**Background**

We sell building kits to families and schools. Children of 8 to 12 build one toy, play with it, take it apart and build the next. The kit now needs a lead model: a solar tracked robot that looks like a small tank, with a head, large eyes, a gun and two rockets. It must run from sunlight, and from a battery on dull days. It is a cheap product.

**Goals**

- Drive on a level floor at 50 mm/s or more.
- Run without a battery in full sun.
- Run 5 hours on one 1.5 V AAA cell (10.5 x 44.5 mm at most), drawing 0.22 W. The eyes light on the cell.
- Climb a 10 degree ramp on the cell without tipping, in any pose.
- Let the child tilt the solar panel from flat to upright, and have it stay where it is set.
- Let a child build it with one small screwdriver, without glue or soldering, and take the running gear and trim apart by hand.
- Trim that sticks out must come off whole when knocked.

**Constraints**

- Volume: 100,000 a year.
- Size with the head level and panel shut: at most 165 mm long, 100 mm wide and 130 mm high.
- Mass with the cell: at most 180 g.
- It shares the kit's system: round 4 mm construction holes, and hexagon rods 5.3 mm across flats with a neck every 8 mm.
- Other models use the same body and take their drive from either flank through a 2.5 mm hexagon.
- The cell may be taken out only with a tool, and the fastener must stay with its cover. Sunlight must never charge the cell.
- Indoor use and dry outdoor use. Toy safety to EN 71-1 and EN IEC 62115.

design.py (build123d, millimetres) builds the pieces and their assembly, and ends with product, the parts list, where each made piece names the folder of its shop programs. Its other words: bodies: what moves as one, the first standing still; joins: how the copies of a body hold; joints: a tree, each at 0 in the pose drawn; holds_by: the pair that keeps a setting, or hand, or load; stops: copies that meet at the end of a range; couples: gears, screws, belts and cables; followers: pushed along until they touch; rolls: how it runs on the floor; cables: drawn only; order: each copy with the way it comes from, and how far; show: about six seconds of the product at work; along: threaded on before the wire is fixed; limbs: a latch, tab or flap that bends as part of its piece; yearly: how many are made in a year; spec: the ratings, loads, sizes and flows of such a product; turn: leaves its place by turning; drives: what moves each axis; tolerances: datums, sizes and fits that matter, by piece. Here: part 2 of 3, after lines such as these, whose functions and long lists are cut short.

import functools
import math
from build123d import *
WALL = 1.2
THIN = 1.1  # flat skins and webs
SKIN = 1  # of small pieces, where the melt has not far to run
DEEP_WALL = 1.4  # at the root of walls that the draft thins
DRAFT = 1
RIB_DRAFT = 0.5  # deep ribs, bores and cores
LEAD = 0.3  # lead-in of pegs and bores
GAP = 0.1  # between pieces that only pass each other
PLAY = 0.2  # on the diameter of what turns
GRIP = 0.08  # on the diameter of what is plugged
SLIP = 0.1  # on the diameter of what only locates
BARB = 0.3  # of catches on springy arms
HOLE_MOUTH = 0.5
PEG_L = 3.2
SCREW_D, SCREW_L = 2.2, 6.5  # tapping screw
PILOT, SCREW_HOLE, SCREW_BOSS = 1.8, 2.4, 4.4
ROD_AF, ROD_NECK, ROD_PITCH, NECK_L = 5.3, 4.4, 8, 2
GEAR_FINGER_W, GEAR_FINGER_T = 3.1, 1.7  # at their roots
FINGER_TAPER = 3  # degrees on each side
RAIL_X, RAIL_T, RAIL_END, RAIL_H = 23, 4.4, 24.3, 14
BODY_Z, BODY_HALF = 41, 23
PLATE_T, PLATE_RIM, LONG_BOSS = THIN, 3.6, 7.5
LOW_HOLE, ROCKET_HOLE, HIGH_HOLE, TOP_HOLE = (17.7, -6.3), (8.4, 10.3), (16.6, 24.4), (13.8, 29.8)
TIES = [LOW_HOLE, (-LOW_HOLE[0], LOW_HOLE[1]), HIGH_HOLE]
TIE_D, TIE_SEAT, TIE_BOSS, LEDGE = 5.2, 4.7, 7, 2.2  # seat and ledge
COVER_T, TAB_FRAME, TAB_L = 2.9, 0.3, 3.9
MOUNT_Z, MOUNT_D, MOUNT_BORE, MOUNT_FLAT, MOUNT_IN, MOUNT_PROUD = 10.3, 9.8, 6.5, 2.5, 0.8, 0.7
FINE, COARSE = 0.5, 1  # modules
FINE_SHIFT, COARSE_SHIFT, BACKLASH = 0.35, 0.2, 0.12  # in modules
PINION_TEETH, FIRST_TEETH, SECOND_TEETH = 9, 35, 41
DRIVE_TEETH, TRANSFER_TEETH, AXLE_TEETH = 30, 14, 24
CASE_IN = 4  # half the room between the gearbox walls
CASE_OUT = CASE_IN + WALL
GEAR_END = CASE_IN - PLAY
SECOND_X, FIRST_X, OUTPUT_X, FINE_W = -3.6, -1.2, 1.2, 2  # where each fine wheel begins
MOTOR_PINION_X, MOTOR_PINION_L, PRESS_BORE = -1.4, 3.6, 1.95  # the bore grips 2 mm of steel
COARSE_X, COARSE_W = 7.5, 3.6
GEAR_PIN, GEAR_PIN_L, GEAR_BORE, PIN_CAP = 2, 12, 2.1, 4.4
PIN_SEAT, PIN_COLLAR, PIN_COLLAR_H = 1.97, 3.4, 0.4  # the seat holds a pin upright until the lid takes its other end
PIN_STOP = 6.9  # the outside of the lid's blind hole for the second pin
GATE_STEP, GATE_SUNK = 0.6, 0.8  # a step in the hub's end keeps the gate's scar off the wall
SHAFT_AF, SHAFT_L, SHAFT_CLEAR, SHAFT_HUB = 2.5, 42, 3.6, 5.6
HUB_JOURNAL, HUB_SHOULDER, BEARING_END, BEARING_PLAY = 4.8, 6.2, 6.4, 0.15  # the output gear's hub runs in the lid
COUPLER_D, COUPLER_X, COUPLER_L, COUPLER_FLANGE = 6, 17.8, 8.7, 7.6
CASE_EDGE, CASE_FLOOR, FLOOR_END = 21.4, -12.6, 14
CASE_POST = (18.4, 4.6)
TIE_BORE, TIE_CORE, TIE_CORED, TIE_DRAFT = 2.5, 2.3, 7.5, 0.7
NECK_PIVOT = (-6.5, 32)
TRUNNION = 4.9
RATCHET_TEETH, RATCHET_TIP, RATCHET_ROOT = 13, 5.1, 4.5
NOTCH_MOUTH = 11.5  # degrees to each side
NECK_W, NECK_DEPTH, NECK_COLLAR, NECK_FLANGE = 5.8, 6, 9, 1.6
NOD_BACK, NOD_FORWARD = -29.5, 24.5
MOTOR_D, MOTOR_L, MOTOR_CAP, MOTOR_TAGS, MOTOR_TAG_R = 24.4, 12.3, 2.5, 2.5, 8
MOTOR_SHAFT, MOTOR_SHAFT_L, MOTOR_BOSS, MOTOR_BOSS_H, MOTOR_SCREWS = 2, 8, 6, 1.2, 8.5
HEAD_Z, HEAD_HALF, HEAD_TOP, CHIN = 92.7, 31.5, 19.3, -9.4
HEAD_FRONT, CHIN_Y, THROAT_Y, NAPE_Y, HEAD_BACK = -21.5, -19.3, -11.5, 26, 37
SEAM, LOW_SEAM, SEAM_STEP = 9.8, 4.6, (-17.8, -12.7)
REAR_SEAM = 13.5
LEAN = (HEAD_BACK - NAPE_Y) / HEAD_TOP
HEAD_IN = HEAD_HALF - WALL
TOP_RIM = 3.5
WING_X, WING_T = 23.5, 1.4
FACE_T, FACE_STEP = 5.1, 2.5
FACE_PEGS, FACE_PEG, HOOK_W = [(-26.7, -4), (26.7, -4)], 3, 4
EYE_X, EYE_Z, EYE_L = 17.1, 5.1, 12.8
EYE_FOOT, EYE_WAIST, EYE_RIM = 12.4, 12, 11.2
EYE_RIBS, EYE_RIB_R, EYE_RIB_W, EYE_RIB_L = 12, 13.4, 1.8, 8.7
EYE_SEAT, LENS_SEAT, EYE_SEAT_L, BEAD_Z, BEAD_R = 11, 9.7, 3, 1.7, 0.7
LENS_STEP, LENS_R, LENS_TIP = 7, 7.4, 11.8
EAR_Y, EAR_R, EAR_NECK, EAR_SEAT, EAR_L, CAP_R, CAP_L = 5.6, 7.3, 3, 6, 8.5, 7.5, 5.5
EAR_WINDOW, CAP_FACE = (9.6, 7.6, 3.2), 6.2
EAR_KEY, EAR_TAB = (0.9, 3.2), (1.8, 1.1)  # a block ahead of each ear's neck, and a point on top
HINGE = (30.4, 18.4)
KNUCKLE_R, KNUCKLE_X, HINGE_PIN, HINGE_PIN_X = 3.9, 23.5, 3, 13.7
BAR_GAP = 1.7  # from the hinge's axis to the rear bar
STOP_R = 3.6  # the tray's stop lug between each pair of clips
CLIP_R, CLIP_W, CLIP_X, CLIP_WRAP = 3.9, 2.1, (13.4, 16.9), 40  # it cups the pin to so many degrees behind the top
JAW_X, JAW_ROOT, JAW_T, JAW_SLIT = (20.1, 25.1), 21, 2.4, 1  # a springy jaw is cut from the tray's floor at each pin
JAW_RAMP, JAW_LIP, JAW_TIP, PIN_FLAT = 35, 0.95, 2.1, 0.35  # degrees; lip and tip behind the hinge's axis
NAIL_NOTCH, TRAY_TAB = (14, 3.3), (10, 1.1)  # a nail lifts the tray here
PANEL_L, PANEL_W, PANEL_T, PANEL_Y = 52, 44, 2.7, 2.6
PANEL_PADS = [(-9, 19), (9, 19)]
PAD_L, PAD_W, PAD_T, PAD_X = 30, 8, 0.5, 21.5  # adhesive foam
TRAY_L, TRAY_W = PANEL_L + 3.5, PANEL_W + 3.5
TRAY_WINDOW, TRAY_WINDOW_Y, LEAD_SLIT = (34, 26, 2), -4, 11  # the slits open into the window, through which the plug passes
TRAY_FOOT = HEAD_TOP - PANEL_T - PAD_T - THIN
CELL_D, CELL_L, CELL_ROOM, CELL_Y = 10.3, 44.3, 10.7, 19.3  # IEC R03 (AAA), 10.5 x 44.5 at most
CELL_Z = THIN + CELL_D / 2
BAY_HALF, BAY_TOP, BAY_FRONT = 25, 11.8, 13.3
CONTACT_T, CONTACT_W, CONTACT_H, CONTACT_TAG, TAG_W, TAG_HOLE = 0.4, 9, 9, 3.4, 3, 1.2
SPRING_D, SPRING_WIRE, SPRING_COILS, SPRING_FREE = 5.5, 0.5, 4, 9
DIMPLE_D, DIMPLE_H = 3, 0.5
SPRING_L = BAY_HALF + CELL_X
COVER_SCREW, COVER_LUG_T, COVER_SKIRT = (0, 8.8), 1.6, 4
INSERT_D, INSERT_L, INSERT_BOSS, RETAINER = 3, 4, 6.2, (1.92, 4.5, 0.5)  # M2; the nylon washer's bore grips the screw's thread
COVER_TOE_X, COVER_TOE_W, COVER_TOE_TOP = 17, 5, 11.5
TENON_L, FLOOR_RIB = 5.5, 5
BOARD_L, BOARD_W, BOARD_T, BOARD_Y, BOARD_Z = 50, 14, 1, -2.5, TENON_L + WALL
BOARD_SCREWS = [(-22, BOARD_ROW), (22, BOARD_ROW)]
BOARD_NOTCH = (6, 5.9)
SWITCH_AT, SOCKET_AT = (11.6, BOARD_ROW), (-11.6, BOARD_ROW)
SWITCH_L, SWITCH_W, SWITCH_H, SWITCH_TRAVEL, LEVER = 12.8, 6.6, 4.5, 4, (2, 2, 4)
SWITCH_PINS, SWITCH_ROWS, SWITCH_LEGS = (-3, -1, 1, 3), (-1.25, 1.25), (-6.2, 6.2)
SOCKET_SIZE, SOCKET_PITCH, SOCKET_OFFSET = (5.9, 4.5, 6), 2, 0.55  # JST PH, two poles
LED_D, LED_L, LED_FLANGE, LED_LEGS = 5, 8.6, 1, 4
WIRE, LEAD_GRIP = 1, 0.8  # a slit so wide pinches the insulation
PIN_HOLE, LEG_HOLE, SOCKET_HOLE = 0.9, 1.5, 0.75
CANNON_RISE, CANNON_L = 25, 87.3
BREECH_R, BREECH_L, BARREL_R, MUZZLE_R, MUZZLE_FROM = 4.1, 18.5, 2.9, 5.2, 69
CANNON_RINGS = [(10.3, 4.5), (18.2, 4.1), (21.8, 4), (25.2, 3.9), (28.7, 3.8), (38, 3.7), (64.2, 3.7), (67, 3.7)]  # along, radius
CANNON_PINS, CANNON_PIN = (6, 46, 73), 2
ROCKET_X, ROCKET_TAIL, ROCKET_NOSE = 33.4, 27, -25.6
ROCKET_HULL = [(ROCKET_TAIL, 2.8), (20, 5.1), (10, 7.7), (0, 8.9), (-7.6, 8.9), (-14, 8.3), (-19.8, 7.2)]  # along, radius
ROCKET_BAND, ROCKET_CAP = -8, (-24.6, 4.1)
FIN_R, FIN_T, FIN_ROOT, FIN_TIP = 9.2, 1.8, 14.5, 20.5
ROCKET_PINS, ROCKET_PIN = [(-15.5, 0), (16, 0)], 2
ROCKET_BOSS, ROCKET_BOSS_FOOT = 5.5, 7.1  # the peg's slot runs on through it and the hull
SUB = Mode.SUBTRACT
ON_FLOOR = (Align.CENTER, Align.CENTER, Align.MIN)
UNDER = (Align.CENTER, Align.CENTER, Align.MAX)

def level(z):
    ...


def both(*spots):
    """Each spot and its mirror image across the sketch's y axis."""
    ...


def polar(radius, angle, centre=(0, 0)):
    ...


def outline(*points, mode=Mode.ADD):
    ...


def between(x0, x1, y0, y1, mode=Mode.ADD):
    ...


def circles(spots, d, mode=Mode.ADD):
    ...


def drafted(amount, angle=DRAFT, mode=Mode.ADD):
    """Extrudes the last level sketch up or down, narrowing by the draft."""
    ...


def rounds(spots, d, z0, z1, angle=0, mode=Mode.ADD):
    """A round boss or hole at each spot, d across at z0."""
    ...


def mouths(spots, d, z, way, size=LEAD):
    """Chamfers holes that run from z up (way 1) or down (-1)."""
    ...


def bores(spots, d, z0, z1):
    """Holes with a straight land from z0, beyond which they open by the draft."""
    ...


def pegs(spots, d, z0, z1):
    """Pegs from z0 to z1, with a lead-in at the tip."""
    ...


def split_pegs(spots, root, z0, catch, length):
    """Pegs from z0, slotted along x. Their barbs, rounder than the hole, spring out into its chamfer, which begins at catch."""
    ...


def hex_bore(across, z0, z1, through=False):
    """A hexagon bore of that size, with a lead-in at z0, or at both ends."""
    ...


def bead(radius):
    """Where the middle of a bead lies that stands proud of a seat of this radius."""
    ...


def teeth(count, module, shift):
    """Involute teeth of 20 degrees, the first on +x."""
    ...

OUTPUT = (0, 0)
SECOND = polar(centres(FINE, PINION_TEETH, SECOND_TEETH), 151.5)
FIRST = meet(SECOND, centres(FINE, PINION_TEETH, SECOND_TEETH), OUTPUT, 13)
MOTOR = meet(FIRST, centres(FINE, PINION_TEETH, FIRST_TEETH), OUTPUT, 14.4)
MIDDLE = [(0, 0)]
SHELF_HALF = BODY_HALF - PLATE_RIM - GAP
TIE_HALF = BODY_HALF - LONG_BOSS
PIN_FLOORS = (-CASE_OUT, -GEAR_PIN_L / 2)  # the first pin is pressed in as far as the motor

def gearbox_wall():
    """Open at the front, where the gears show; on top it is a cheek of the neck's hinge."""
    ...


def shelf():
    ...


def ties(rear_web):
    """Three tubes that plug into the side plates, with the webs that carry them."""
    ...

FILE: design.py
def make_gearbox_lid():
    with BuildPart() as lid:
        with BuildSketch(level(CASE_IN)):
            add(gearbox_wall())
        extrude(amount=WALL)
        with BuildSketch(level(CASE_IN)):  # the floor is open where the drive gear reaches out of the body
            add(shelf())
            between(-CASE_EDGE, -FLOOR_END, CASE_FLOOR, CASE_FLOOR + DEEP_WALL)
        drafted(SHELF_HALF - CASE_IN, RIB_DRAFT)
        with BuildSketch(level(CASE_IN)):
            add(ties(rear_web=False))
        drafted(TIE_HALF - CASE_IN, TIE_DRAFT)
        pegs(TIES, TIE_SEAT - SLIP / 2, TIE_HALF, TIE_HALF + PEG_L)
        rounds(TIES, TIE_CORE, TIE_HALF + PEG_L, TIE_CORED, TIE_DRAFT, SUB)
        pegs(TIES[1:], TIE_BORE - 0.24, CASE_IN, CASE_IN - 2.4)  # two dowels set the lid on the case
        with BuildSketch(level(CASE_OUT)):  # a flange stiffens the strip to the front tie
            between(-FLOOR_END - 1, 0, CASE_FLOOR + LEAD, CASE_FLOOR + LEAD + THIN)
        extrude(amount=BEARING_END + PLAY - CASE_OUT)
        for spots, boss, top, bore, floor in (
            ([FIRST], PIN_CAP, BEARING_END, GEAR_PIN + SLIP / 2, BEARING_END),
            ([SECOND], PIN_CAP, PIN_STOP, GEAR_PIN + SLIP / 2, PIN_FLOORS[1] + GEAR_PIN_L + LEAD),  # blind, so that the pin stays in its seat
            ([OUTPUT], HUB_JOURNAL + 2 * WALL, BEARING_END, HUB_JOURNAL + PLAY, BEARING_END),  # the hub swells on its shaft and in damp air
        ):
            rounds(spots, boss, CASE_OUT, top, DRAFT)
            rounds(spots, bore, CASE_IN, floor, mode=SUB)
            mouths(spots, bore, CASE_IN, 1)
        for spots, d in (([NECK_PIVOT, CASE_POST], SCREW_HOLE), ([MOTOR], 11)):
            rounds(spots, d, CASE_IN, CASE_OUT, mode=SUB)
    return lid.part


def make_motor_pinion():
    with BuildPart() as pinion:
        extrude(teeth(PINION_TEETH, FINE, FINE_SHIFT), MOTOR_PINION_L)
        rounds(MIDDLE, PRESS_BORE, 0, MOTOR_PINION_L, mode=SUB)
        mouths(MIDDLE, PRESS_BORE, 0, 1, 0.2)
    return pinion.part


def fine_wheel(count, face):
    """Module 0.5, dished on one face to a web."""
    with BuildPart(mode=Mode.PRIVATE) as wheel:
        extrude(teeth(count, FINE, -FINE_SHIFT), FINE_W)
        rounds(MIDDLE, FINE * count - 4, face, WALL if face else FINE_W - WALL, 10, SUB)
    return wheel.part


def make_first_gear():
    foot = PIN_COLLAR_H - GEAR_END - FIRST_X
    with BuildPart() as gear:
        add(fine_wheel(FIRST_TEETH, FINE_W))
        extrude(teeth(PINION_TEETH, FINE, FINE_SHIFT), foot)
        rounds(MIDDLE, 4.2, WALL, GEAR_END - FIRST_X, RIB_DRAFT)
        rounds(MIDDLE, GEAR_BORE, foot, GEAR_END - FIRST_X, mode=SUB)
        with BuildSketch(level(GEAR_END - FIRST_X)):
            between(GATE_STEP, PIN_CAP, -PIN_CAP, PIN_CAP)
        extrude(amount=-GATE_SUNK, mode=SUB)
    return gear.part


def make_second_gear():
    with BuildPart() as gear:
        add(fine_wheel(SECOND_TEETH, 0))
        extrude(Pos(0, 0, FINE_W) * teeth(PINION_TEETH, FINE, FINE_SHIFT), GEAR_END - SECOND_X - FINE_W)
        rounds(MIDDLE, 4.6, FINE_W - WALL, -GEAR_END - SECOND_X)
        rounds(MIDDLE, GEAR_BORE, -GEAR_END - SECOND_X, GEAR_END - SECOND_X, mode=SUB)
        with BuildSketch(level(-GEAR_END - SECOND_X)):
            between(GATE_STEP, PIN_CAP, -PIN_CAP, PIN_CAP)
        extrude(amount=GATE_SUNK, mode=SUB)
    return gear.part


def make_output_gear():
    """Its round hub is the output shaft's journal. The lid's bearing lies between its shoulder and the drive gear, which butts on its end."""
    shoulder, end = GEAR_END - OUTPUT_X, BEARING_END + PLAY - OUTPUT_X
    with BuildPart() as gear:
        add(fine_wheel(SECOND_TEETH, FINE_W))
        rounds(MIDDLE, SHAFT_HUB, 0, -2)
        rounds(MIDDLE, HUB_SHOULDER, 0, shoulder)
        rounds(MIDDLE, HUB_JOURNAL, shoulder, end)
        chamfer(gear.edges().sort_by(Axis.Z)[-1], PLAY)
        hex_bore(SHAFT_AF - GRIP, -2, end, through=True)
    return gear.part


def coarse_gear(count, shift, across, hub_from, hub_to):
    """Module 1, with a hexagon bore; larger wheels are cored from both sides to a middle web with six holes."""
    hub, rim = across + 3.4, COARSE * (count / 2 - 2.8)
    with BuildPart(mode=Mode.PRIVATE) as gear:
        extrude(teeth(count, COARSE, shift), COARSE_W)
        if rim > hub / 2 + 2:
            for z, way in ((0, 1), (COARSE_W, -1)):
                rounds(MIDDLE, 2 * rim, z, z + way * (COARSE_W - WALL) / 2, 10, SUB)
            rounds([polar((rim + hub / 2) / 2, 60 * k) for k in range(6)], (rim - hub / 2) * 0.6, 0, COARSE_W, mode=SUB)
        rounds(MIDDLE, hub, COARSE_W / 2, hub_from, RIB_DRAFT)
        rounds(MIDDLE, hub, COARSE_W / 2, hub_to, RIB_DRAFT)
        hex_bore(across, hub_from, hub_to)
    return gear.part


def make_drive_gear():
    end = COUPLER_X - COARSE_X
    with BuildPart() as gear:
        add(coarse_gear(DRIVE_TEETH, -COARSE_SHIFT, SHAFT_AF - GRIP, BEARING_END + PLAY - COARSE_X, COARSE_W))
        rounds(MIDDLE, SHAFT_HUB, COARSE_W, end, RIB_DRAFT)  # it is pressed on until this sleeve meets the coupler
        rounds(MIDDLE, SHAFT_CLEAR - PLAY, COARSE_W, end, -RIB_DRAFT, SUB)
        rounds(MIDDLE, SHAFT_CLEAR - PLAY, COARSE_W, COARSE_W - 0.6, 45, SUB)
    return gear.part


GEAR_CATCH = 2.5 * ROD_PITCH - COARSE_X  # the middle of the rod's last neck
GEAR_BARB, GEAR_FINGER_END = GEAR_CATCH - 0.7, RAIL_X - LEAD - COARSE_X


def clipped_gear(count, shift):
    """It slides along the kit's rod fingers first, until their square barbs snap into the last neck. The longer one's tip then stands at the rail."""
    flat = (ROD_AF + SLIP) / 2
    barb = ROD_AF / 2 - BARB - SLIP / 2
    with BuildPart(mode=Mode.PRIVATE) as gear:
        add(coarse_gear(count, shift, 2 * flat, -1, COARSE_W))
        with BuildPart():
            with BuildSketch(Plane.YZ):
                finger = [(flat, COARSE_W), (flat + GEAR_FINGER_T, COARSE_W), (flat + WALL, GEAR_FINGER_END), (flat + PLAY, GEAR_FINGER_END), (flat, GEAR_CATCH + 1),
                          (barb, GEAR_CATCH + 0.2), (barb, GEAR_BARB), (flat - SLIP / 2, GEAR_BARB)]
                for side in (-1, 1):
                    outline(*[(side * y, z) for y, z in finger])
            extrude(amount=GEAR_FINGER_W, both=True)
            with BuildSketch(level(COARSE_W)):
                Rectangle(GEAR_FINGER_W, 2 * ROD_AF)
            drafted(GEAR_FINGER_END - COARSE_W, FINGER_TAPER, Mode.INTERSECT)
            rounds(MIDDLE, 2 * (flat + GEAR_FINGER_T) - SLIP / 2, COARSE_W, GEAR_FINGER_END, DRAFT, Mode.INTERSECT)
        with BuildSketch(level(GEAR_FINGER_END)):  # the finger with the gate's scar is shorter
            between(-ROD_AF, ROD_AF, 0, ROD_AF)
        extrude(amount=-GATE_SUNK, mode=SUB)
    return gear.part


def make_transfer_gear():
    with BuildPart() as gear:
        add(clipped_gear(TRANSFER_TEETH, COARSE_SHIFT))
    return gear.part


def make_axle_gear():
    with BuildPart() as gear:
        add(clipped_gear(AXLE_TEETH, -COARSE_SHIFT))
    return gear.part


def make_output_shaft():
    with BuildPart() as shaft:
        with BuildSketch():
            RegularPolygon(SHAFT_AF / 2, 6, major_radius=False)
        extrude(amount=SHAFT_L / 2, both=True)
    return shaft.part


def make_shaft_coupler():
    """Pressed on until the output shaft bottoms in it. The right one runs in its side plate; other builds of the kit take their drive from both."""
    floor = SHAFT_L / 2 - COUPLER_X
    with BuildPart() as coupler:
        rounds(MIDDLE, COUPLER_D, 0, COUPLER_L, RIB_DRAFT)
        chamfer(coupler.edges().sort_by(Axis.Z)[-1], LEAD)
        rounds(MIDDLE, COUPLER_FLANGE, 0, THIN)
        hex_bore(SHAFT_AF - GRIP, 0, floor)
        hex_bore(SHAFT_AF - GRIP, COUPLER_L, floor + THIN)
    return coupler.part


NECK_L_TOP = HEAD_Z - BODY_Z - NECK_PIVOT[1]  # from the pivot to the head's underside
TENON_END = NECK_L_TOP + TENON_L


def make_neck():
    """The pivot is the origin; y up, z across."""
    half = NECK_DEPTH / 2
    pitch = (360 - NOD_FORWARD + NOD_BACK) / (RATCHET_TEETH - 2)
    notches = [-NOD_FORWARD, 0, *[pitch * k - NOD_BACK for k in range(RATCHET_TEETH - 2)]]  # one at level, and one at each stop
    with BuildPart() as neck:
        for way in (1, -1):
            with BuildSketch():
                notch = ((RATCHET_TIP, -NOTCH_MOUTH), (RATCHET_ROOT, 0), (RATCHET_TIP, NOTCH_MOUTH))
                outline(*[polar(r, middle - 90 + a) for middle in notches for r, a in notch])
            drafted(way * GEAR_END, RIB_DRAFT)
        with BuildSketch():
            side = [(half + 0.6, 2), (half, 8), (half, NECK_L_TOP - 4), (NECK_COLLAR / 2, NECK_L_TOP - 2), (NECK_COLLAR / 2, NECK_L_TOP - PLAY), (half, NECK_L_TOP - PLAY),
                    (half, TENON_END - 0.5), (half - 0.4, TENON_END)]
            outline(*side, *[(-x, y) for x, y in reversed(side)])
            between(0, RATCHET_TIP, -0.6, 0.6)  # a pad for the gate
        extrude(amount=NECK_W / 2, both=True)
        for way in (1, -1):  # cored to an I section
            with BuildSketch(level(way * NECK_W / 2)):
                for y0, y1 in ((RATCHET_TIP + 0.6, 11.4), (12.6, NECK_L_TOP - 1.8)):
                    between(NECK_FLANGE - half, half - NECK_FLANGE, y0, y1)
            extrude(amount=-way * (NECK_W - WALL) / 2, mode=SUB)
        for way in (1, -1):
            rounds(MIDDLE, TRUNNION + PLAY - SLIP / 2, 0, way * GEAR_END, -RIB_DRAFT, SUB)
        with Locations(Plane((0, TENON_END, 0), z_dir=(0, -1, 0))):  # for the head's screw
            Cone(PILOT / 2, PILOT / 2 - 0.06, SCREW_L - 0.5, align=ON_FLOOR, mode=SUB)
    return neck.part


# ================================================================ head: x and y as in the product, z up from its underside
def nape(z, inset=0):
    """The leaning back of the head at height z, or a face that far inside it."""
    return (NAPE_Y + LEAN * z - inset * math.hypot(1, LEAN), z)


SEAM_LINE = [(SEAM_STEP[1], SEAM), (SEAM_STEP[0], LOW_SEAM)]


def tub(inset, top):
    """The side view of the head's underside, that far inside its skin and open at the front."""
    shift = inset * math.tan(math.atan2(-CHIN, THROAT_Y - CHIN_Y) / 2)
    return [(HEAD_FRONT - inset, CHIN + inset), (CHIN_Y - shift, CHIN + inset), (THROAT_Y - shift, inset), nape(inset, inset), nape(top, inset), (HEAD_FRONT - inset, top)]


def across(points, half, widest, angle=RIB_DRAFT):
    """A side view (y, z) carried across the head; its two flanks are drafted from the height where it is widest."""
    low, high = min(z for _, z in points), max(z for _, z in points)
    lean = math.tan(math.radians(angle))
    flank = [(half - abs(z - widest) * lean, z) for z in sorted({low - 1, widest, high + 1})]
    with BuildPart(mode=Mode.PRIVATE) as solid:
        with BuildSketch(Plane.YZ):
            outline(*points)
        extrude(amount=half + 1, both=True)
        with BuildSketch(Plane.XZ):
            outline(*flank, *[(-x, z) for x, z in reversed(flank)])
        extrude(amount=3 * HEAD_BACK, both=True, mode=Mode.INTERSECT)
    return solid.part


def flanked(half, widest):
    """A slab through the whole head, which gives its draft to the flanks of what it is cut with."""
    return across([(HEAD_FRONT, 0), (HEAD_BACK, 0), (HEAD_BACK, 2 * HEAD_TOP), (HEAD_FRONT, 2 * HEAD_TOP)], half, widest, DRAFT)


EAR_END = HEAD_HALF + EAR_L - WALL  # the floor of the cap
EAR_DISC = EAR_END - THIN - 2 * PLAY  # the frame's end disc lies beyond this


def half_ears(way):
    """Half of each ear's spigot, above (1) or below (-1) the seam. The caps draw both halves together."""
    end = EAR_END - LEAD if way > 0 else EAR_DISC - GAP
    with BuildPart(mode=Mode.PRIVATE) as ears:
        with BuildSketch(Plane((0, EAR_Y, SEAM), x_dir=(1, 0, 0), z_dir=(0, 0, way))):
            outline((HEAD_HALF - 0.5, 0), (HEAD_HALF - 0.5, EAR_R), (HEAD_HALF + EAR_NECK, EAR_R), (HEAD_HALF + EAR_NECK, EAR_SEAT), (end - PLAY, EAR_SEAT), (end, 0))
            if way > 0:
                circles([(HEAD_HALF + EAR_NECK + BEAD_Z, bead(EAR_SEAT))], 2 * BEAD_R)
            outline((HEAD_HALF, 0), (HEAD_HALF + PLAY, EAR_SEAT - THIN), (end - THIN - PLAY, EAR_SEAT - THIN), (end - THIN, 0), mode=SUB)
        revolve(axis=Axis((0, EAR_Y, SEAM), (1, 0, 0)), revolution_arc=180)
        if way > 0:
            with BuildSketch(level(SEAM)):
                between(HEAD_HALF - 0.5, HEAD_HALF + EAR_NECK - PLAY, EAR_Y - EAR_R - EAR_KEY[0], EAR_Y - EAR_R + 1)
            drafted(EAR_KEY[1])
            with BuildSketch(Plane.YZ.offset(HEAD_HALF - 0.5)):
                top = SEAM + EAR_R - PLAY
                outline((EAR_Y - EAR_TAB[0] / 2, top), (EAR_Y + EAR_TAB[0] / 2, top), (EAR_Y + PLAY, top + EAR_TAB[1]), (EAR_Y - PLAY, top + EAR_TAB[1]))
            extrude(amount=1.5)
        mirror(about=Plane.YZ)
    return ears.part


COVER_SEAT = BAY_TOP + THIN - COVER_LUG_T - RETAINER[2]  # the top of the cover's boss
TOE_WINDOW_Y, TOE_WINDOW_TOP = nape(COVER_TOE_TOP, THIN)[0], COVER_TOE_TOP + SLIP
TOE_WINDOW_FOOT = (TOE_WINDOW_Y - GAP - NAPE_Y) / LEAN


def make_head_base():
    neck = (0, NECK_PIVOT[0])
    lip = BAY_HALF - 1.1
    with BuildPart() as base:
        add(across([*tub(0, SEAM)[:-1], *SEAM_LINE, (HEAD_FRONT, LOW_SEAM)], HEAD_HALF, SEAM))
        add(across([nape(SEAM - 1), nape(REAR_SEAM - GAP), nape(REAR_SEAM - GAP, THIN), nape(SEAM - 1, THIN)], HEAD_IN - GAP, SEAM, 3))
        add(across(tub(THIN, HEAD_TOP), HEAD_IN, HEAD_TOP), mode=SUB)
        add(half_ears(-1))
        with BuildPart():  # what stands inside the tub
            with BuildSketch(level(CHIN)):  # wings: they carry the face and the panel tray
                for side in (-1, 1):
                    between(side * WING_X, side * (HEAD_IN + GAP), HEAD_FRONT - 1, HEAD_FRONT + WING_T + PLAY)
            drafted(TRAY_FOOT - CHIN, RIB_DRAFT)
            with BuildSketch(level(WALL / 2)):  # cell bay, open at the front for a finger: lips hold each contact against a post
                for side in (-1, 1):
                    for way, far in ((-1, BAY_FRONT), (1, NAPE_Y + 1)):
                        between(side * lip, side * (BAY_HALF + 0.02), CELL_Y + way * 3.4, far)
                        between(side * lip, side * (BAY_HALF + 1.4), CELL_Y + way * CONTACT_W / 2, far)
            drafted(BAY_TOP - WALL / 2, RIB_DRAFT)
            rounds([COVER_SCREW], INSERT_BOSS, WALL / 2, COVER_SEAT, RIB_DRAFT)
            with BuildSketch(level(WALL / 2)):  # a rib carries the spring's push from each post into the side wall
                for side in (-1, 1):
                    between(side * (BAY_HALF + CONTACT_T - 0.02), side * (BAY_HALF + CONTACT_T + DEEP_WALL), CELL_Y - 2, CELL_Y + 2)
                    between(side * (BAY_HALF + CONTACT_T + DEEP_WALL), side * (HEAD_IN + GAP), CELL_Y - SKIN / 2, CELL_Y + SKIN / 2)
            drafted(CONTACT_H - 0.8, RIB_DRAFT)
            with BuildSketch(level(WALL / 2)):  # cradles
                for x in (-11, 11):
                    between(x - THIN / 2, x + THIN / 2, BAY_FRONT - 0.5, HEAD_BACK)
            drafted(CELL_Z - 0.5 - WALL / 2, RIB_DRAFT)
            with Locations((0, CELL_Y, CELL_Z)):
                Cylinder(CELL_ROOM / 2, 26, rotation=(0, 90, 0), mode=SUB)
            with BuildSketch(level(WALL / 2)):  # socket for the neck
                with Locations(neck):
                    RectangleRounded(NECK_W + 2 * DEEP_WALL, NECK_DEPTH + 2 * DEEP_WALL, 1)
            drafted(TENON_L + WALL / 2)
            with BuildSketch(level(WALL / 2)):  # ribs carry the head's weight to the socket
                with Locations(neck):
                    Rectangle(2 * HEAD_IN + WALL / 2, WALL)
                for x in (-2.6, 2.6):
                    between(x - WALL / 2, x + WALL / 2, neck[1], COVER_SCREW[1])
            drafted(FLOOR_RIB - WALL / 2, RIB_DRAFT)
            rounds(BOARD_SCREWS, SCREW_BOSS + PLAY, WALL / 2, BOARD_Z, DRAFT)
            skin = tub(WALL / 2, HEAD_TOP)
            add(across([(HEAD_FRONT, CHIN + WALL / 2), *skin[1:-1], (HEAD_FRONT, HEAD_TOP)], HEAD_HALF, SEAM), mode=Mode.INTERSECT)
        with BuildSketch(level(TENON_L)):  # a screw draws the neck's tenon against the socket's roof
            with Locations(neck):
                Rectangle(NECK_W + SLIP, NECK_DEPTH + SLIP)
        drafted(-TENON_L, -RIB_DRAFT, SUB)
        rounds([neck], SCREW_HOLE, TENON_L, TENON_L + WALL, mode=SUB)
        with BuildSketch():  # windows for the switch lever and the motor plug
            with Locations(SWITCH_AT):
                RectangleRounded(LEVER[0] + SWITCH_TRAVEL + 1, LEVER[1] + 1, 0.5)
            with Locations(SOCKET_AT):
                RectangleRounded(SOCKET_SIZE[0] + 1, SOCKET_SIZE[1] + 1, 0.5)
        extrude(amount=WALL, mode=SUB)
        rounds(BOARD_SCREWS, PILOT, BOARD_Z, BOARD_Z + BOARD_T - SCREW_L - 0.6, RIB_DRAFT, SUB)
        rounds([COVER_SCREW], INSERT_D - GRIP, COVER_SEAT, COVER_SEAT - INSERT_L, mode=SUB)
        rounds([COVER_SCREW], INSERT_D - 0.4, COVER_SEAT - INSERT_L, THIN + 0.5, RIB_DRAFT, SUB)
        mouths([COVER_SCREW], INSERT_D - GRIP, COVER_SEAT, -1)
        with BuildSketch(Plane.XZ.offset(-NAPE_Y - 2)):  # windows in the back for the cell cover's toes
            for side in (-1, 1):
                between(side * (COVER_TOE_X - COVER_TOE_W / 2 - PLAY), side * (COVER_TOE_X + COVER_TOE_W / 2 + PLAY), TOE_WINDOW_FOOT, TOE_WINDOW_TOP)
        extrude(amount=NAPE_Y - HEAD_BACK, mode=SUB)
        with BuildSketch(Plane.XZ.offset(-HEAD_FRONT)):
            circles(FACE_PEGS, FACE_PEG)
        extrude(amount=-WING_T - 0.5, mode=SUB)
    return base.part


BAR_Y = HINGE[0] + BAR_GAP  # the rear bar's front face
CREST = nape(HEAD_TOP - 1.3)
CLIP_END = CLIP_X[1] + CLIP_W
CLIP_ROOM = CLIP_R + 0.25
STOP_X = (CLIP_X[0] + CLIP_W + PLAY, CLIP_X[1] - PLAY)  # the rib between each pair of clips
CLIP_ROOMS = [(CLIP_X[0] - LEAD, STOP_X[0]), (STOP_X[1], CLIP_END + LEAD)]
JAW_ROOM = HINGE[0] + JAW_TIP + 0.6


def at_hinge(*points):
    """Points (back, up) from the hinge's axis, in the head's side view."""
    return [(HINGE[0] + back, HINGE[1] + up) for back, up in points]


def on_ramp(back):
    """A point of the flat under each hinge pin, or of the jaw's ramp that lies on it."""
    slope = math.radians(JAW_RAMP)
    return (back, back * math.tan(slope) - (HINGE_PIN / 2 - PIN_FLAT) / math.cos(slope))


def make_head_frame():
    y, z = HINGE
    crown = [CREST, (CREST[0], HEAD_TOP - 0.5), (CREST[0] - 0.5, HEAD_TOP)]
    with BuildPart() as frame:
        add(across([(HEAD_FRONT, LOW_SEAM), *reversed(SEAM_LINE), nape(SEAM), *crown, (HEAD_FRONT, HEAD_TOP)], HEAD_HALF, LOW_SEAM))
        add(across([(HEAD_FRONT - 1, 0), (HEAD_BACK, 0), (HEAD_BACK, REAR_SEAM), (BAR_Y + GAP, REAR_SEAM), (BAR_Y, HEAD_TOP - WALL), (HEAD_FRONT - 1, HEAD_TOP - WALL)], HEAD_IN + GAP, 0), mode=SUB)
        with BuildSketch(level(HEAD_TOP - WALL)):  # the tray's opening
            between(TOP_RIM - HEAD_HALF, HEAD_HALF - TOP_RIM, HEAD_FRONT - 1, BAR_Y)
        extrude(amount=HEAD_TOP, mode=SUB)
        for side in (-1, 1):  # a rib between the clips ties each pin to the rear bar, and the upright tray lands on it
            with BuildSketch(Plane.YZ.offset(side * sum(STOP_X) / 2)):
                outline(*at_hinge((0, -1.2), (BAR_GAP + 0.5, -2.5), (BAR_GAP + 0.5, HEAD_TOP - z), (0, HEAD_TOP - z)))
            extrude(amount=1, both=True)
        with BuildPart(mode=SUB):  # room for the tray's clips, which opens upward to let them off, and for its jaws
            for x0, x1 in CLIP_ROOMS:
                with BuildPart():
                    with BuildSketch(Plane.YZ.offset(x0)):
                        circles([HINGE], 2 * CLIP_ROOM)
                        outline(*at_hinge((0, -2), (CLIP_ROOM - 0.55, -2), (CLIP_ROOM + 0.2, -0.8), (CLIP_ROOM + 0.6, 1), (0, 1)))
                    extrude(amount=x1 - x0)
                    add(Pos((x0 + x1) / 2, 0) * flanked((x1 - x0) / 2, HEAD_TOP), mode=Mode.INTERSECT)
            with BuildSketch(level(REAR_SEAM)):
                between(CLIP_END, KNUCKLE_X + GAP, y, JAW_ROOM)
            drafted(HEAD_TOP - REAR_SEAM, RIB_DRAFT)
            mirror(about=Plane.YZ)
        with BuildPart():  # knuckles and hinge pins
            with BuildSketch(Plane.YZ.offset(KNUCKLE_X)):
                with BuildLine():
                    ThreePointArc((y - KNUCKLE_R, z), (y, z + KNUCKLE_R), (y + KNUCKLE_R, z))
                    Polyline((y + KNUCKLE_R, z), (BAR_Y + 0.6, REAR_SEAM + 1.3), (y - KNUCKLE_R + GAP, REAR_SEAM + 1.3), (y - KNUCKLE_R, z))
                make_face()
            extrude(amount=HEAD_HALF - PLAY - KNUCKLE_X)
            add(Pos((KNUCKLE_X + HEAD_HALF) / 2, 0) * flanked((HEAD_HALF - KNUCKLE_X) / 2, z), mode=Mode.INTERSECT)
            with BuildSketch(Plane.YZ.offset(HINGE_PIN_X)):
                circles([HINGE], HINGE_PIN)
            extrude(amount=KNUCKLE_X + PLAY - HINGE_PIN_X)
            with BuildSketch(Plane.YZ.offset(JAW_X[0] - LEAD)):  # the jaw rests unbent on this flat while the tray is shut
                outline(*at_hinge(on_ramp(-1), on_ramp(2), (2, -HINGE_PIN), (-1, -HINGE_PIN)))
            extrude(amount=KNUCKLE_X - JAW_X[0] + LEAD - GAP, mode=SUB)
            mirror(about=Plane.YZ)
        with BuildSketch(level(REAR_SEAM)):  # coring
            for side in (-1, 1):
                between(side * (KNUCKLE_X + WALL), side * (HEAD_IN - PLAY), y - KNUCKLE_R + WALL, BAR_Y - GAP)
        drafted(z + 1.6 - REAR_SEAM, mode=SUB)
        add(half_ears(1))
        with BuildPart():  # they show dark through the caps' windows
            with BuildSketch(Plane((0, EAR_Y, SEAM))):
                outline((EAR_DISC, 0), (EAR_DISC + PLAY, EAR_SEAT - 0.02), (EAR_END - 0.4, EAR_SEAT - 0.02), (EAR_END - PLAY, EAR_SEAT - PLAY), (EAR_END, 0))
            revolve(axis=Axis((0, EAR_Y, SEAM), (1, 0, 0)))
            with BuildSketch(Plane.YZ.offset(EAR_END - 0.5)):
                with Locations((EAR_Y, SEAM)):
                    RectangleRounded(EAR_WINDOW[0] - PLAY, EAR_WINDOW[1] - PLAY, EAR_WINDOW[2])
            extrude(amount=2)
            add(flanked(EAR_END + 1, SEAM), mode=Mode.INTERSECT)
            mirror(about=Plane.YZ)
    return frame.part


def make_ear_cap():
    with BuildPart() as cap:
        rounds(MIDDLE, 2 * CAP_R, 0, CAP_L, DRAFT)
        chamfer(cap.edges().sort_by(Axis.Z)[-1], 0.9)
        for z, across_flats in ((0, CAP_FACE + CAP_L * 1.2), (CAP_L, CAP_FACE)):  # eight facets round its face
            with BuildSketch(level(z)):
                RegularPolygon(across_flats, 8, major_radius=False, rotation=22.5)
        loft(mode=Mode.INTERSECT)
        with BuildSketch(level(CAP_L - WALL)):
            RectangleRounded(*EAR_WINDOW)
        extrude(amount=WALL, mode=SUB)
        chamfer(cap.faces().sort_by(Axis.Z)[-1].inner_wires()[0].edges(), 0.15)
        bores(MIDDLE, 2 * EAR_SEAT - GRIP, CAP_L - WALL, 0)
        mouths(MIDDLE, 2 * EAR_SEAT - GRIP, 0, 1)
        with Locations((0, 0, BEAD_Z)):  # for the bead on the frame's spigot
            Torus(bead(EAR_SEAT), BEAD_R, mode=SUB)
    return cap.part


EYES = both((EYE_X, EYE_Z))


HOOK_X, HOOK_CATCH = WING_X - GAP, -WING_T - PLAY
HOOK_WINDOW = (1.8, HOOK_W + 1)

def make_face_plate():
    """x across, y up, z forward from the shells' front edges."""
    skin = FACE_T - THIN
    with BuildPart() as face:
        for z, inset, amount in ((0, 0, FACE_STEP), (FACE_STEP, 0.2, FACE_T - FACE_STEP)):
            with BuildSketch(level(z)):
                between(inset - HEAD_HALF, HEAD_HALF - inset, CHIN + inset, HEAD_TOP - inset)
            drafted(amount)
        chamfer(face.faces().sort_by(Axis.Z)[-1].edges(), LEAD)
        with BuildSketch():
            between(-HEAD_IN, HEAD_IN, CHIN + WALL, HEAD_TOP - WALL)
            circles(FACE_PEGS, FACE_PEG + 0.4, SUB)
            circles(EYES, LED_D + 2 * WALL, SUB)
        drafted(skin, mode=SUB)
        with BuildSketch():  # a notch for the nail that lifts the panel
            between(-NAIL_NOTCH[0] / 2, NAIL_NOTCH[0] / 2, HEAD_TOP - 2 * WALL, HEAD_TOP + WALL)
        drafted(NAIL_NOTCH[1], 3, SUB)
        pegs(FACE_PEGS, FACE_PEG - LEAD, 0, -WING_T - LEAD)
        with BuildPart():  # two hooks snap behind the wings; the lenses hide the windows that mould them
            with BuildSketch(Plane.XZ.offset(-EYE_Z)):
                hook = [(HOOK_X - GAP, skin), (HOOK_X, HOOK_CATCH), (HOOK_X + 2 * BARB, HOOK_CATCH - GAP), (HOOK_X + 2 * BARB, HOOK_CATCH - 0.4),
                        (HOOK_X - GAP, HOOK_CATCH - 1.6), (HOOK_X - THIN, HOOK_CATCH - 1.6), (HOOK_X - GAP - WALL, skin)]
                for side in (-1, 1):
                    outline(*[(side * x, z) for x, z in hook])
            extrude(amount=HOOK_W, both=True)
            with BuildSketch(level(skin)):
                between(-HEAD_HALF, HEAD_HALF, EYE_Z - HOOK_W / 2, EYE_Z + HOOK_W / 2)
            drafted(-2 * FACE_T, mode=Mode.INTERSECT)
        with BuildSketch(level(skin)):
            with Locations(*both((HOOK_X - GAP + HOOK_WINDOW[0] / 2, EYE_Z))):
                Rectangle(*HOOK_WINDOW)
            with Locations(*EYES):
                with GridLocations(0, 12.8, 1, 2):
                    SlotOverall(9.4, 3.6)
        drafted(THIN, -3, SUB)
        pegs(EYES, 2 * EYE_SEAT + GRIP, FACE_T, FACE_T + EYE_SEAT_L)  # rings with a bead for the cup and a groove for the lens
        rounds(EYES, 2 * (EYE_SEAT + LEAD), FACE_T, FACE_T + LEAD, 45)
        rounds(EYES, 2 * LENS_SEAT, FACE_T, FACE_T + EYE_SEAT_L, mode=SUB)
        with Locations(*[(x, y, FACE_T + BEAD_Z) for x, y in EYES]):
            Torus(bead(EYE_SEAT), BEAD_R - 0.01)
            Torus(bead(LENS_SEAT), BEAD_R, mode=SUB)
        bores(EYES, LED_D + SLIP, LEAD, FACE_T)
        mouths(EYES, LED_D + SLIP, 0, 1, 0.15)
        rounds(EYES, LED_D + SLIP, 0, LEAD, mode=SUB)
    return face.part


def make_eye_cup():
    with BuildPart() as cup:
        with BuildSketch(Plane.XZ):
            outline((EYE_SEAT + LEAD, 0), (EYE_FOOT, 0), (EYE_WAIST, EYE_RIB_L), (EYE_RIM, EYE_L - 1.4), (EYE_RIM - 0.05, EYE_L - LEAD), (EYE_RIM - LEAD, EYE_L),
                    (EYE_RIM - 1.1, EYE_L), (EYE_RIM - WALL, EYE_L - LEAD), (EYE_RIM - WALL + GAP, EYE_L - 1.6), (EYE_WAIST - WALL, EYE_RIB_L), (EYE_SEAT, EYE_SEAT_L), (EYE_SEAT, LEAD))
            circles([(bead(EYE_SEAT), BEAD_Z)], 2 * BEAD_R, SUB)
        revolve(axis=Axis.Z)
        with BuildSketch():
            with PolarLocations(EYE_RIB_R, EYE_RIBS):
                Rectangle(EYE_RIB_R - EYE_WAIST + 0.6, EYE_RIB_W, align=(Align.MAX, Align.CENTER))
        drafted(EYE_RIB_L, 2)
        with BuildSketch(level(EYE_L)):  # notches in the rim
            with PolarLocations(EYE_RIM - 0.6, EYE_RIBS):
                Rectangle(3, 1.1)
        extrude(amount=-0.25, mode=SUB)
    return cup.part


def make_eye_lens():
    seat = LENS_SEAT + GRIP / 2
    with BuildPart() as lens:
        with BuildSketch(Plane.XZ):
            with BuildLine():
                Polyline((LENS_R + 1.1, LENS_STEP - 0.6), (seat - PLAY, LENS_STEP - 2), (seat, EYE_SEAT_L), (seat, LEAD), (seat - LEAD, 0),
                         (seat - THIN, 0), (seat - WALL, LENS_STEP - 2.6), (LENS_R - THIN, LENS_STEP - 0.6))
                TangentArc((0, LENS_TIP - THIN), (LENS_R - THIN, LENS_STEP - 0.6), tangent=(1, 0))
                Line((0, LENS_TIP - THIN), (0, LENS_TIP))
                TangentArc((0, LENS_TIP), (LENS_R, LENS_STEP), tangent=(1, 0))
                Polyline((LENS_R, LENS_STEP), (LENS_R + 0.8, LENS_STEP), (LENS_R + 1.1, LENS_STEP - 0.6))
            make_face()
            circles([(bead(LENS_SEAT), BEAD_Z)], 2 * BEAD_R - 0.02)
        revolve(axis=Axis.Z)
    return lens.part


TRAY_BACK = PANEL_Y + TRAY_W / 2
TRAY_FRONT = PANEL_Y - TRAY_W / 2
JAW_FOOT = TRAY_FOOT + THIN - JAW_T
CLIP_BORE = HINGE_PIN - GRIP  # the pin wedges in this cup
CLIP_TAIL = polar(CLIP_BORE / 2, 90 - CLIP_WRAP)


def clip_mouth(play=0):
    """The side view of what lies inside and under a clip, which is open below and behind."""
    back, up = CLIP_TAIL
    with BuildSketch(mode=Mode.PRIVATE) as mouth:
        circles([HINGE], CLIP_BORE + 2 * play)
        outline(*at_hinge((-CLIP_BORE / 2 - play, 0), (-CLIP_BORE / 2 - GAP - play, -1.2), (TRAY_BACK - HINGE[0], JAW_FOOT - HINGE[1]), (TRAY_BACK - HINGE[0], -2 * CLIP_R), (CLIP_R + GAP, -2 * CLIP_R),
                          (CLIP_R + GAP, up + 0.7 + play), (back + LEAD, up + play), (0, up + play)))
    return mouth.sketch


def make_panel_tray():
    y, z = HINGE
    stop = HEAD_TOP - z
    with BuildPart() as tray:
        with BuildSketch(level(HEAD_TOP)):
            with Locations((0, PANEL_Y)):
                RectangleRounded(TRAY_L, TRAY_W, 0.8)
        drafted(TRAY_FOOT - HEAD_TOP)
        chamfer(tray.faces().sort_by(Axis.Z)[-1].edges(), LEAD)
        with BuildSketch(Plane.YZ):  # a chamfer leads it past the face plate
            outline((TRAY_FRONT, TRAY_FOOT), (TRAY_FRONT + 0.6, TRAY_FOOT), (TRAY_FRONT, TRAY_FOOT + 1))
        extrude(amount=TRAY_L, both=True, mode=SUB)
        with BuildSketch(level(HEAD_TOP)):  # the deck between the clips, and the tab for a nail
            between(-CLIP_X[0] - GAP, CLIP_X[0] + GAP, TRAY_BACK - THIN, y + stop)
            with Locations((0, TRAY_FRONT)):
                RectangleRounded(TRAY_TAB[0], 2 * TRAY_TAB[1], 0.6)
        extrude(amount=-THIN)
        with BuildPart():  # one side of the hinge, then its mirror image
            for x in CLIP_X:
                with BuildPart():
                    with BuildSketch(Plane.YZ.offset(x)):
                        circles([HINGE], 2 * CLIP_R)
                        between(TRAY_BACK - 1, y, JAW_FOOT, HEAD_TOP - GAP)
                        add(clip_mouth(), mode=SUB)
                    extrude(amount=CLIP_W)
                    add(Pos(x + CLIP_W / 2, 0) * flanked(CLIP_W / 2, z), mode=Mode.INTERSECT)
            with BuildSketch(Plane.YZ.offset(CLIP_X[0] + 1)):  # upright, this lug lands on the frame's rib; pushed further, the tray levers itself off the pins
                circles([HINGE], 2 * STOP_R)
                between(y - stop, y - CLIP_R, z, z + CLIP_R, Mode.INTERSECT)
                between(TRAY_BACK - 1, y - 2, z, HEAD_TOP - GAP)
                add(clip_mouth(), mode=SUB)
            extrude(amount=CLIP_END - CLIP_X[0] - 2)
            with BuildSketch(Plane.YZ.offset(JAW_X[0])):  # the jaw's tip: its ramp wedges the pin into the clips once it has turned off the flat
                rest = on_ramp(-0.6)[1]
                lip = on_ramp(JAW_LIP)
                outline((TRAY_BACK - 1, JAW_FOOT), (TRAY_BACK, JAW_FOOT), *at_hinge((JAW_TIP, -2.9), (JAW_TIP, lip[1] - 0.9), (JAW_LIP + 0.25, lip[1]), lip, on_ramp(-0.6), (-2, rest)),
                        (TRAY_BACK - 1, z + rest))
            extrude(amount=KNUCKLE_X - LEAD - JAW_X[0])
            with BuildSketch(Plane.YZ.offset(CLIP_X[0] - LEAD)):  # the floor is thicker where jaw and clips spring from it, like the prongs of a fork
                outline((JAW_ROOT - 7, TRAY_FOOT), (JAW_ROOT - 3.5, JAW_FOOT), (TRAY_BACK - GAP, JAW_FOOT), (TRAY_BACK - GAP, TRAY_FOOT + GAP), (JAW_ROOT - 7, TRAY_FOOT + GAP))
            extrude(amount=JAW_X[1] - CLIP_X[0] + LEAD)
            mirror(about=Plane.YZ)
        with BuildSketch(level(HEAD_TOP)):
            with Locations((0, PANEL_Y)):
                RectangleRounded(PANEL_L + 0.6, PANEL_W + 0.6, 0.6)
        drafted(-PANEL_T - PAD_T, mode=SUB)
        with BuildSketch(level(JAW_FOOT)):  # slits free the jaws from the floor and the knuckles, and show in the back rim
            for side in (-1, 1):
                between(side * (KNUCKLE_X - LEAD), side * (JAW_X[1] + GAP), TRAY_BACK - 0.45, y)
            with Locations(*both(*[(x, (JAW_ROOT + y) / 2) for x in (JAW_X[0] - JAW_SLIT / 2, JAW_X[1] + JAW_SLIT / 2)])):
                SlotOverall(y - JAW_ROOT, JAW_SLIT, rotation=90)
        extrude(amount=HEAD_TOP - JAW_FOOT, mode=SUB)
        with BuildSketch(level(TRAY_FOOT)):  # a window, and at each solder pad a hole with a slit that grips the lead
            with Locations((0, TRAY_WINDOW_Y)):
                RectangleRounded(*TRAY_WINDOW)
            circles(PANEL_PADS, 5)
            with Locations(*[(x, y - LEAD_SLIT / 2) for x, y in PANEL_PADS]):
                SlotOverall(LEAD_SLIT, LEAD_GRIP, rotation=90)
        extrude(amount=THIN, mode=SUB)
    return tray.part


def make_panel_pad():
    with BuildPart() as pad:
        with BuildSketch():
            RectangleRounded(PAD_W, PAD_L, 1)
        extrude(amount=PAD_T)
    return pad.part


def make_cell_cover():
    """. Its underside is z = 0. Two toes hook into the head's back, and a captive screw holds the front."""
    front, back, inner = CELL_Y - CELL_ROOM / 2 - WALL, CELL_Y + CELL_ROOM / 2 + WALL, BAY_HALF - 1.3
    toe, tip = COVER_TOE_TOP - BAY_TOP, nape(COVER_TOE_TOP)[0] - PLAY
    with BuildPart() as lid:
        with BuildSketch():
            between(-BAY_HALF - WALL, BAY_HALF + WALL, front, back)
            fillet(vertices(), 1)
        extrude(amount=THIN)
        for y0, y1, depth in ((front, front + WALL, COVER_SKIRT), (back - WALL, back, 1.6)):  # a skirt shuts the cell in; both set the cover between the lips
            with BuildSketch():
                between(-inner, inner, y0, y1)
            drafted(-depth, RIB_DRAFT)
        with BuildSketch(level(THIN)):
            circles([COVER_SCREW], INSERT_BOSS)
            outline((-2.7, COVER_SCREW[1] - 1.5), (2.7, COVER_SCREW[1] - 1.5), (6, front + 1), (-6, front + 1))
            circles([COVER_SCREW], SCREW_HOLE - PLAY, SUB)
        extrude(amount=-COVER_LUG_T)
        for side in (-1, 1):
            with BuildSketch(Plane.YZ.offset(side * COVER_TOE_X)):
                outline((back - 1, -1.6), (tip - 0.9, -1.6), (tip, toe - LEAD), (tip, toe), (TOE_WINDOW_Y - 0.4, toe), (back + 1.5, THIN), (back - 1, THIN))
            extrude(amount=COVER_TOE_W / 2, both=True)
    return lid.part


CONTACT_BEND = 0.4


def make_cell_contact():
    """. The plate lies on z = 0 and rises along y; its solder tag is bent toward +z."""
    outer = CONTACT_BEND + CONTACT_T
    with BuildPart() as contact:
        with BuildSketch():
            with Locations((0, (CONTACT_H - 1) / 2)):
                RectangleRounded(CONTACT_W, CONTACT_H - 1, 0.6)
        extrude(amount=CONTACT_T)
        with BuildSketch(Plane.YZ):
            with BuildLine():
                FilletPolyline((CONTACT_H - 2, 0), (CONTACT_H + outer, 0), (CONTACT_H + outer, CONTACT_TAG + CONTACT_T), radius=outer)
                FilletPolyline((CONTACT_H - 2, CONTACT_T), (CONTACT_H + CONTACT_BEND, CONTACT_T), (CONTACT_H + CONTACT_BEND, CONTACT_TAG + CONTACT_T), radius=CONTACT_BEND)
                Line((CONTACT_H - 2, 0), (CONTACT_H - 2, CONTACT_T))
                Line((CONTACT_H + outer, CONTACT_TAG + CONTACT_T), (CONTACT_H + CONTACT_BEND, CONTACT_TAG + CONTACT_T))
            make_face()
        extrude(amount=TAG_W / 2, both=True)
        with BuildSketch(Plane.XZ.offset(-CONTACT_H)):
            circles([(0, CONTACT_TAG - 1)], TAG_HOLE)
        extrude(amount=-2, mode=SUB)
        for z, mode in ((0, Mode.ADD), (CONTACT_T, SUB)):  # a dimple reaches for the cell's shortest pip, and centres the spring
            rounds([(0, CELL_Z - THIN)], DIMPLE_D + 2 * DIMPLE_H, z, z - DIMPLE_H, 45, mode)
    return contact.part


def make_cell_spring():
    with BuildPart() as spring:
        Cylinder(SPRING_D / 2, SPRING_L, align=ON_FLOOR)
        Cylinder(SPRING_D / 2 - SPRING_WIRE, SPRING_L, align=ON_FLOOR, mode=SUB)
    return spring.part


def on_board(spot):
    """A place in the head, in the coordinates of the board. The switch and the motor's socket hang under it."""
    return (spot[0], spot[1] - BOARD_Y)


def make_head_board():
    with BuildPart() as board:
        with BuildSketch():
            Rectangle(BOARD_L, BOARD_W)
            between(-BOARD_NOTCH[0] / 2, BOARD_NOTCH[0] / 2, BOARD_NOTCH[1] - BOARD_W / 2, -BOARD_W, SUB)
            fillet(vertices(), 1)
            circles([on_board(s) for s in BOARD_SCREWS], SCREW_HOLE, SUB)
            for at, pins, lines, d in ((SWITCH_AT, SWITCH_PINS, SWITCH_ROWS, PIN_HOLE), (SWITCH_AT, SWITCH_LEGS, [0], LEG_HOLE), (SOCKET_AT, (-SOCKET_PITCH / 2, SOCKET_PITCH / 2), [SOCKET_OFFSET], SOCKET_HOLE)):
                circles([on_board((at[0] + x, at[1] + y)) for x in pins for y in lines], d, SUB)
        extrude(amount=BOARD_T)
    return board.part


# ================================================================ cannon and rockets, each moulded in two halves that the factory cements
MOUNT_L = MOUNT_IN + COVER_T + MOUNT_PROUD
PLUG_END, PLUG_ROOT = MOUNT_L + 0.5, 2.2


@functools.cache
def cannon_half():
    """x forward from the socket's face, y up; the half above z = 0."""
    ball = CANNON_L - 1
    with BuildPart(mode=Mode.PRIVATE) as half:
        with BuildSketch():
            with BuildLine():
                Polyline((ball + MUZZLE_R + 0.6, 0), (-3, 0), (-3, BREECH_R), (BREECH_L - 1.5, BREECH_R), (BREECH_L, BARREL_R + 0.5), (CANNON_RINGS[4][0], BARREL_R + 0.3),
                         (CANNON_RINGS[4][0] + 1, BARREL_R + GAP), (MUZZLE_FROM - 2, BARREL_R), (MUZZLE_FROM, BARREL_R + 0.3), (ball - 0.6, MUZZLE_R), (ball + 0.4, MUZZLE_R), (ball + 0.6, MUZZLE_R - PLAY))
                RadiusArc((ball + 0.6, MUZZLE_R - PLAY), (ball + MUZZLE_R + 0.6, 0), MUZZLE_R + 0.05)
            make_face()
            for along, radius in CANNON_RINGS:
                circles([(along, radius - 0.9)], 1.8)
            with BuildSketch(mode=SUB):  # the hollow
                outline((CANNON_PINS[0] + 2.5, 0), (CANNON_PINS[0] + 3, BREECH_R - WALL), (BREECH_L - 2.5, BREECH_R - WALL), (BREECH_L, BARREL_R - WALL + LEAD), (CANNON_PINS[1] - 3, BARREL_R - WALL), (CANNON_PINS[1] - 2.5, 0))
                outline((CANNON_PINS[1] + 2.5, 0), (CANNON_PINS[1] + 3, BARREL_R - WALL), (CANNON_PINS[2] - 3, BARREL_R - WALL), (CANNON_PINS[2] - 2.5, 0))
                outline((CANNON_PINS[2] + 2.5, 0), (CANNON_PINS[2] + 3, BARREL_R - LEAD), (ball, MUZZLE_R - WALL), (ball + 2.8, MUZZLE_R - 2.5), (ball + 4, 0))
        revolve(axis=Axis.X, revolution_arc=180)
    with BuildPart(mode=Mode.PRIVATE) as raised:
        add(half.part, rotation=(0, 0, CANNON_RISE))
        split(bisect_by=Plane.YZ, keep=Keep.TOP)
    return raised.part


def cannon_plug():
    """Solid, with a flat. It has no barb, so a knock pulls it out and does not break it."""
    radius = (MOUNT_BORE + GRIP) / 2
    with BuildPart(mode=Mode.PRIVATE) as plug:
        with BuildSketch():
            outline((0, 0), (0, radius + PLAY), (-PLAY, radius), (-MOUNT_L, radius), (-PLUG_END, radius - LEAD), (-PLUG_END, 0))
        revolve(axis=Axis.X)
        with BuildSketch():
            outline((0, -MOUNT_FLAT), (-MOUNT_L, -MOUNT_FLAT), (-PLUG_END, LEAD - MOUNT_FLAT), (-PLUG_END, -MOUNT_BORE), (0, -MOUNT_BORE))
        extrude(amount=MOUNT_BORE, both=True, mode=SUB)
    return plug.part


def make_cannon_left():
    with BuildPart() as cannon:
        add(cannon_plug())
        with BuildSketch():  # both halves carry the plug's root; this one has its end whole
            between(-PLUG_ROOT - GAP / 2, 1, -MOUNT_BORE, MOUNT_BORE)
        drafted(MOUNT_BORE, -DRAFT, SUB)
        add(cannon_half().mirror(Plane.XY))
        pegs([polar(s, CANNON_RISE) for s in CANNON_PINS], CANNON_PIN - SLIP, 0, 1.6)
    return cannon.part


def make_cannon_right():
    with BuildPart() as cannon:
        add(cannon_plug())
        with BuildSketch():
            between(-PLUG_ROOT, 1, -MOUNT_BORE, MOUNT_BORE)
        drafted(MOUNT_BORE, mode=Mode.INTERSECT)
        add(cannon_half())
        with BuildSketch():  # one round hole sets the halves; two slots guide across the barrel and let it shrink along
            circles([polar(CANNON_PINS[0], CANNON_RISE)], CANNON_PIN)
            with Locations(*[polar(s, CANNON_RISE) for s in CANNON_PINS[1:]]):
                SlotOverall(CANNON_PIN + 0.5, CANNON_PIN, rotation=CANNON_RISE)
        extrude(amount=1.8, mode=SUB)
    return cannon.part


ROCKET_PEGS = both((ROCKET_HOLE[0], 0))


def fin():
    with BuildSketch(mode=Mode.PRIVATE) as blade:
        outline((FIN_ROOT, 5), (ROCKET_TAIL - PLAY, 2), (ROCKET_TAIL - 0.5, FIN_R), (FIN_TIP, FIN_R))
        fillet(blade.vertices().group_by(Axis.Y)[-1], 0.8)
    return blade.sketch


def rocket_half(boss):
    """x along the robot, y up; the half above z = 0."""
    shoulder = ROCKET_HULL[-1]
    with BuildPart(mode=Mode.PRIVATE) as half:
        with BuildSketch():
            with BuildLine():
                Spline(*ROCKET_HULL)
                step = (shoulder[0], shoulder[1] - LEAD)
                Line(shoulder, step)
                RadiusArc(step, ROCKET_CAP, -7)
                button = (ROCKET_CAP[0] - PLAY, ROCKET_CAP[1] - THIN)
                Polyline(ROCKET_CAP, (ROCKET_CAP[0] - 0.4, ROCKET_CAP[1] - 0.4), button)
                RadiusArc(button, (ROCKET_NOSE, 0), -6.2)
                Polyline((ROCKET_NOSE, 0), (ROCKET_TAIL + LEAD, 0), (ROCKET_TAIL + LEAD, 1.8), ROCKET_HULL[0])
            make_face()
            circles([(ROCKET_BAND + 0.5, ROCKET_HULL[4][1] - 0.3), (shoulder[0] - 0.1, shoulder[1] - 0.45)], 1.2)  # beads round the waist and the nose
            circles([(ROCKET_BAND - 0.5, ROCKET_HULL[4][1] - 0.25)], 0.8)
        revolve(axis=Axis.X, revolution_arc=180)
        with BuildPart():
            with BuildSketch(Plane.XZ):
                add(fin())
            extrude(amount=FIN_T, both=True)
            with BuildSketch():
                between(0, 2 * ROCKET_TAIL, -FIN_T / 2 - GAP, FIN_T / 2 + GAP)
            drafted(FIN_R + 1, mode=Mode.INTERSECT)
        with BuildPart(mode=SUB):  # the hollow, with two bosses left standing in it
            with BuildSketch():
                with BuildLine():
                    wall = [(x, r - SKIN) for x, r in ROCKET_HULL[1:]]
                    Spline(*wall)
                    Polyline(wall[-1], (ROCKET_CAP[0] + 1.3, 2.6), (ROCKET_CAP[0] + 1, 0), (ROCKET_TAIL - 2, 0), (ROCKET_TAIL - 2.2, 1.8), wall[0])
                make_face()
            revolve(axis=Axis.X, revolution_arc=180)
            rounds(ROCKET_PINS, boss, 0, FIN_R, -DRAFT, SUB)
    return half.part


def make_rocket_outer():
    with BuildPart() as rocket:
        add(rocket_half(ROCKET_PIN + 0.4).mirror(Plane.XY))
        for way, clear in ((-1, -0.6), (1, 0.05)):  # both fins that lie in the seam are whole on this half
            with BuildSketch():
                add(fin())
                with BuildLine():
                    flank = Spline(*[(x, r + clear) for x, r in ROCKET_HULL])
                    Polyline(flank @ 1, ((flank @ 1).X, 0), (ROCKET_TAIL, 0), flank @ 0)
                make_face(mode=SUB)
                mirror(about=Plane.XZ)
            extrude(amount=way * FIN_T / 2, dir=(0, 0, 1))
        pegs(ROCKET_PINS, ROCKET_PIN - PLAY, 0, 2)
    return rocket.part


def make_rocket_inner():
    seat = ROCKET_X - BODY_HALF
    with BuildPart() as rocket:
        add(rocket_half(ROCKET_PIN + 2 * SKIN))
        rounds(ROCKET_PEGS, ROCKET_BOSS, ROCKET_BOSS_FOOT, seat, DRAFT)
        split_pegs(ROCKET_PEGS, ROCKET_BOSS_FOOT - 2, seat, seat + PLATE_RIM - HOLE_MOUTH, ROCKET_BOSS)
        for spot, depth in zip(ROCKET_PINS, (6.9, 5.1)):
            rounds([spot], ROCKET_PIN, 0, depth, RIB_DRAFT, SUB)
        mouths(ROCKET_PINS, ROCKET_PIN, 0, 1, PLAY)
    return rocket.part


# ================================================================ bought parts
def make_motor():
    with BuildPart() as motor:
        Cylinder(MOTOR_D / 2, MOTOR_L - MOTOR_CAP, align=UNDER)
        fillet(motor.faces().sort_by(Axis.Z)[-1].edges(), 0.9)
        rounds(MIDDLE, MOTOR_D - 1, MOTOR_CAP - MOTOR_L, -MOTOR_L)
        rounds(MIDDLE, MOTOR_BOSS, -MOTOR_L - MOTOR_BOSS_H, MOTOR_BOSS_H)
        rounds(MIDDLE, MOTOR_SHAFT + 0.04, -2.2, MOTOR_BOSS_H, mode=SUB)
        with Locations((-MOTOR_TAG_R, 0, -MOTOR_L), (MOTOR_TAG_R, 0, -MOTOR_L)):
            Box(0.4, 2.4, MOTOR_TAGS, align=UNDER)
        rounds(both((MOTOR_SCREWS, 0)), 2, 0, -3.5, mode=SUB)
    return motor.part


def make_motor_shaft():
    with BuildPart() as shaft:
        rounds(MIDDLE, MOTOR_SHAFT, -2.1, MOTOR_SHAFT_L)
        chamfer(shaft.edges().group_by(Axis.Z)[-1], 0.2)
    return shaft.part


def make_gear_pin():
    with BuildPart() as pin:
        Cylinder(GEAR_PIN / 2, GEAR_PIN_L, align=ON_FLOOR)
        chamfer(pin.edges().filter_by(GeomType.CIRCLE), 0.2)
    return pin.part


def pan_screw(d, length, head, height, point):
    with BuildPart(mode=Mode.PRIVATE) as screw:
        Cylinder(head / 2, height, align=ON_FLOOR)
        fillet(screw.edges().sort_by(Axis.Z)[-1], height / 2)
        rounds(MIDDLE, d, 0, point - length)
        rounds(MIDDLE, d, point - length, -length, 27 if point > 1 else 45)
        with Locations((0, 0, height)):
            for turn in (0, 90):
                Box(head / 2, 0.5, height * 0.6, rotation=(0, 0, turn), align=UNDER, mode=SUB)
    return screw.part


def make_tapping_screw():
    with BuildPart() as screw:
        add(pan_screw(SCREW_D, SCREW_L, 4.2, 1.8, 1.76))
    return screw.part


def make_motor_screw():
    with BuildPart() as screw:
        add(pan_screw(2, 4, 4, 1.6, 0.24))
    return screw.part
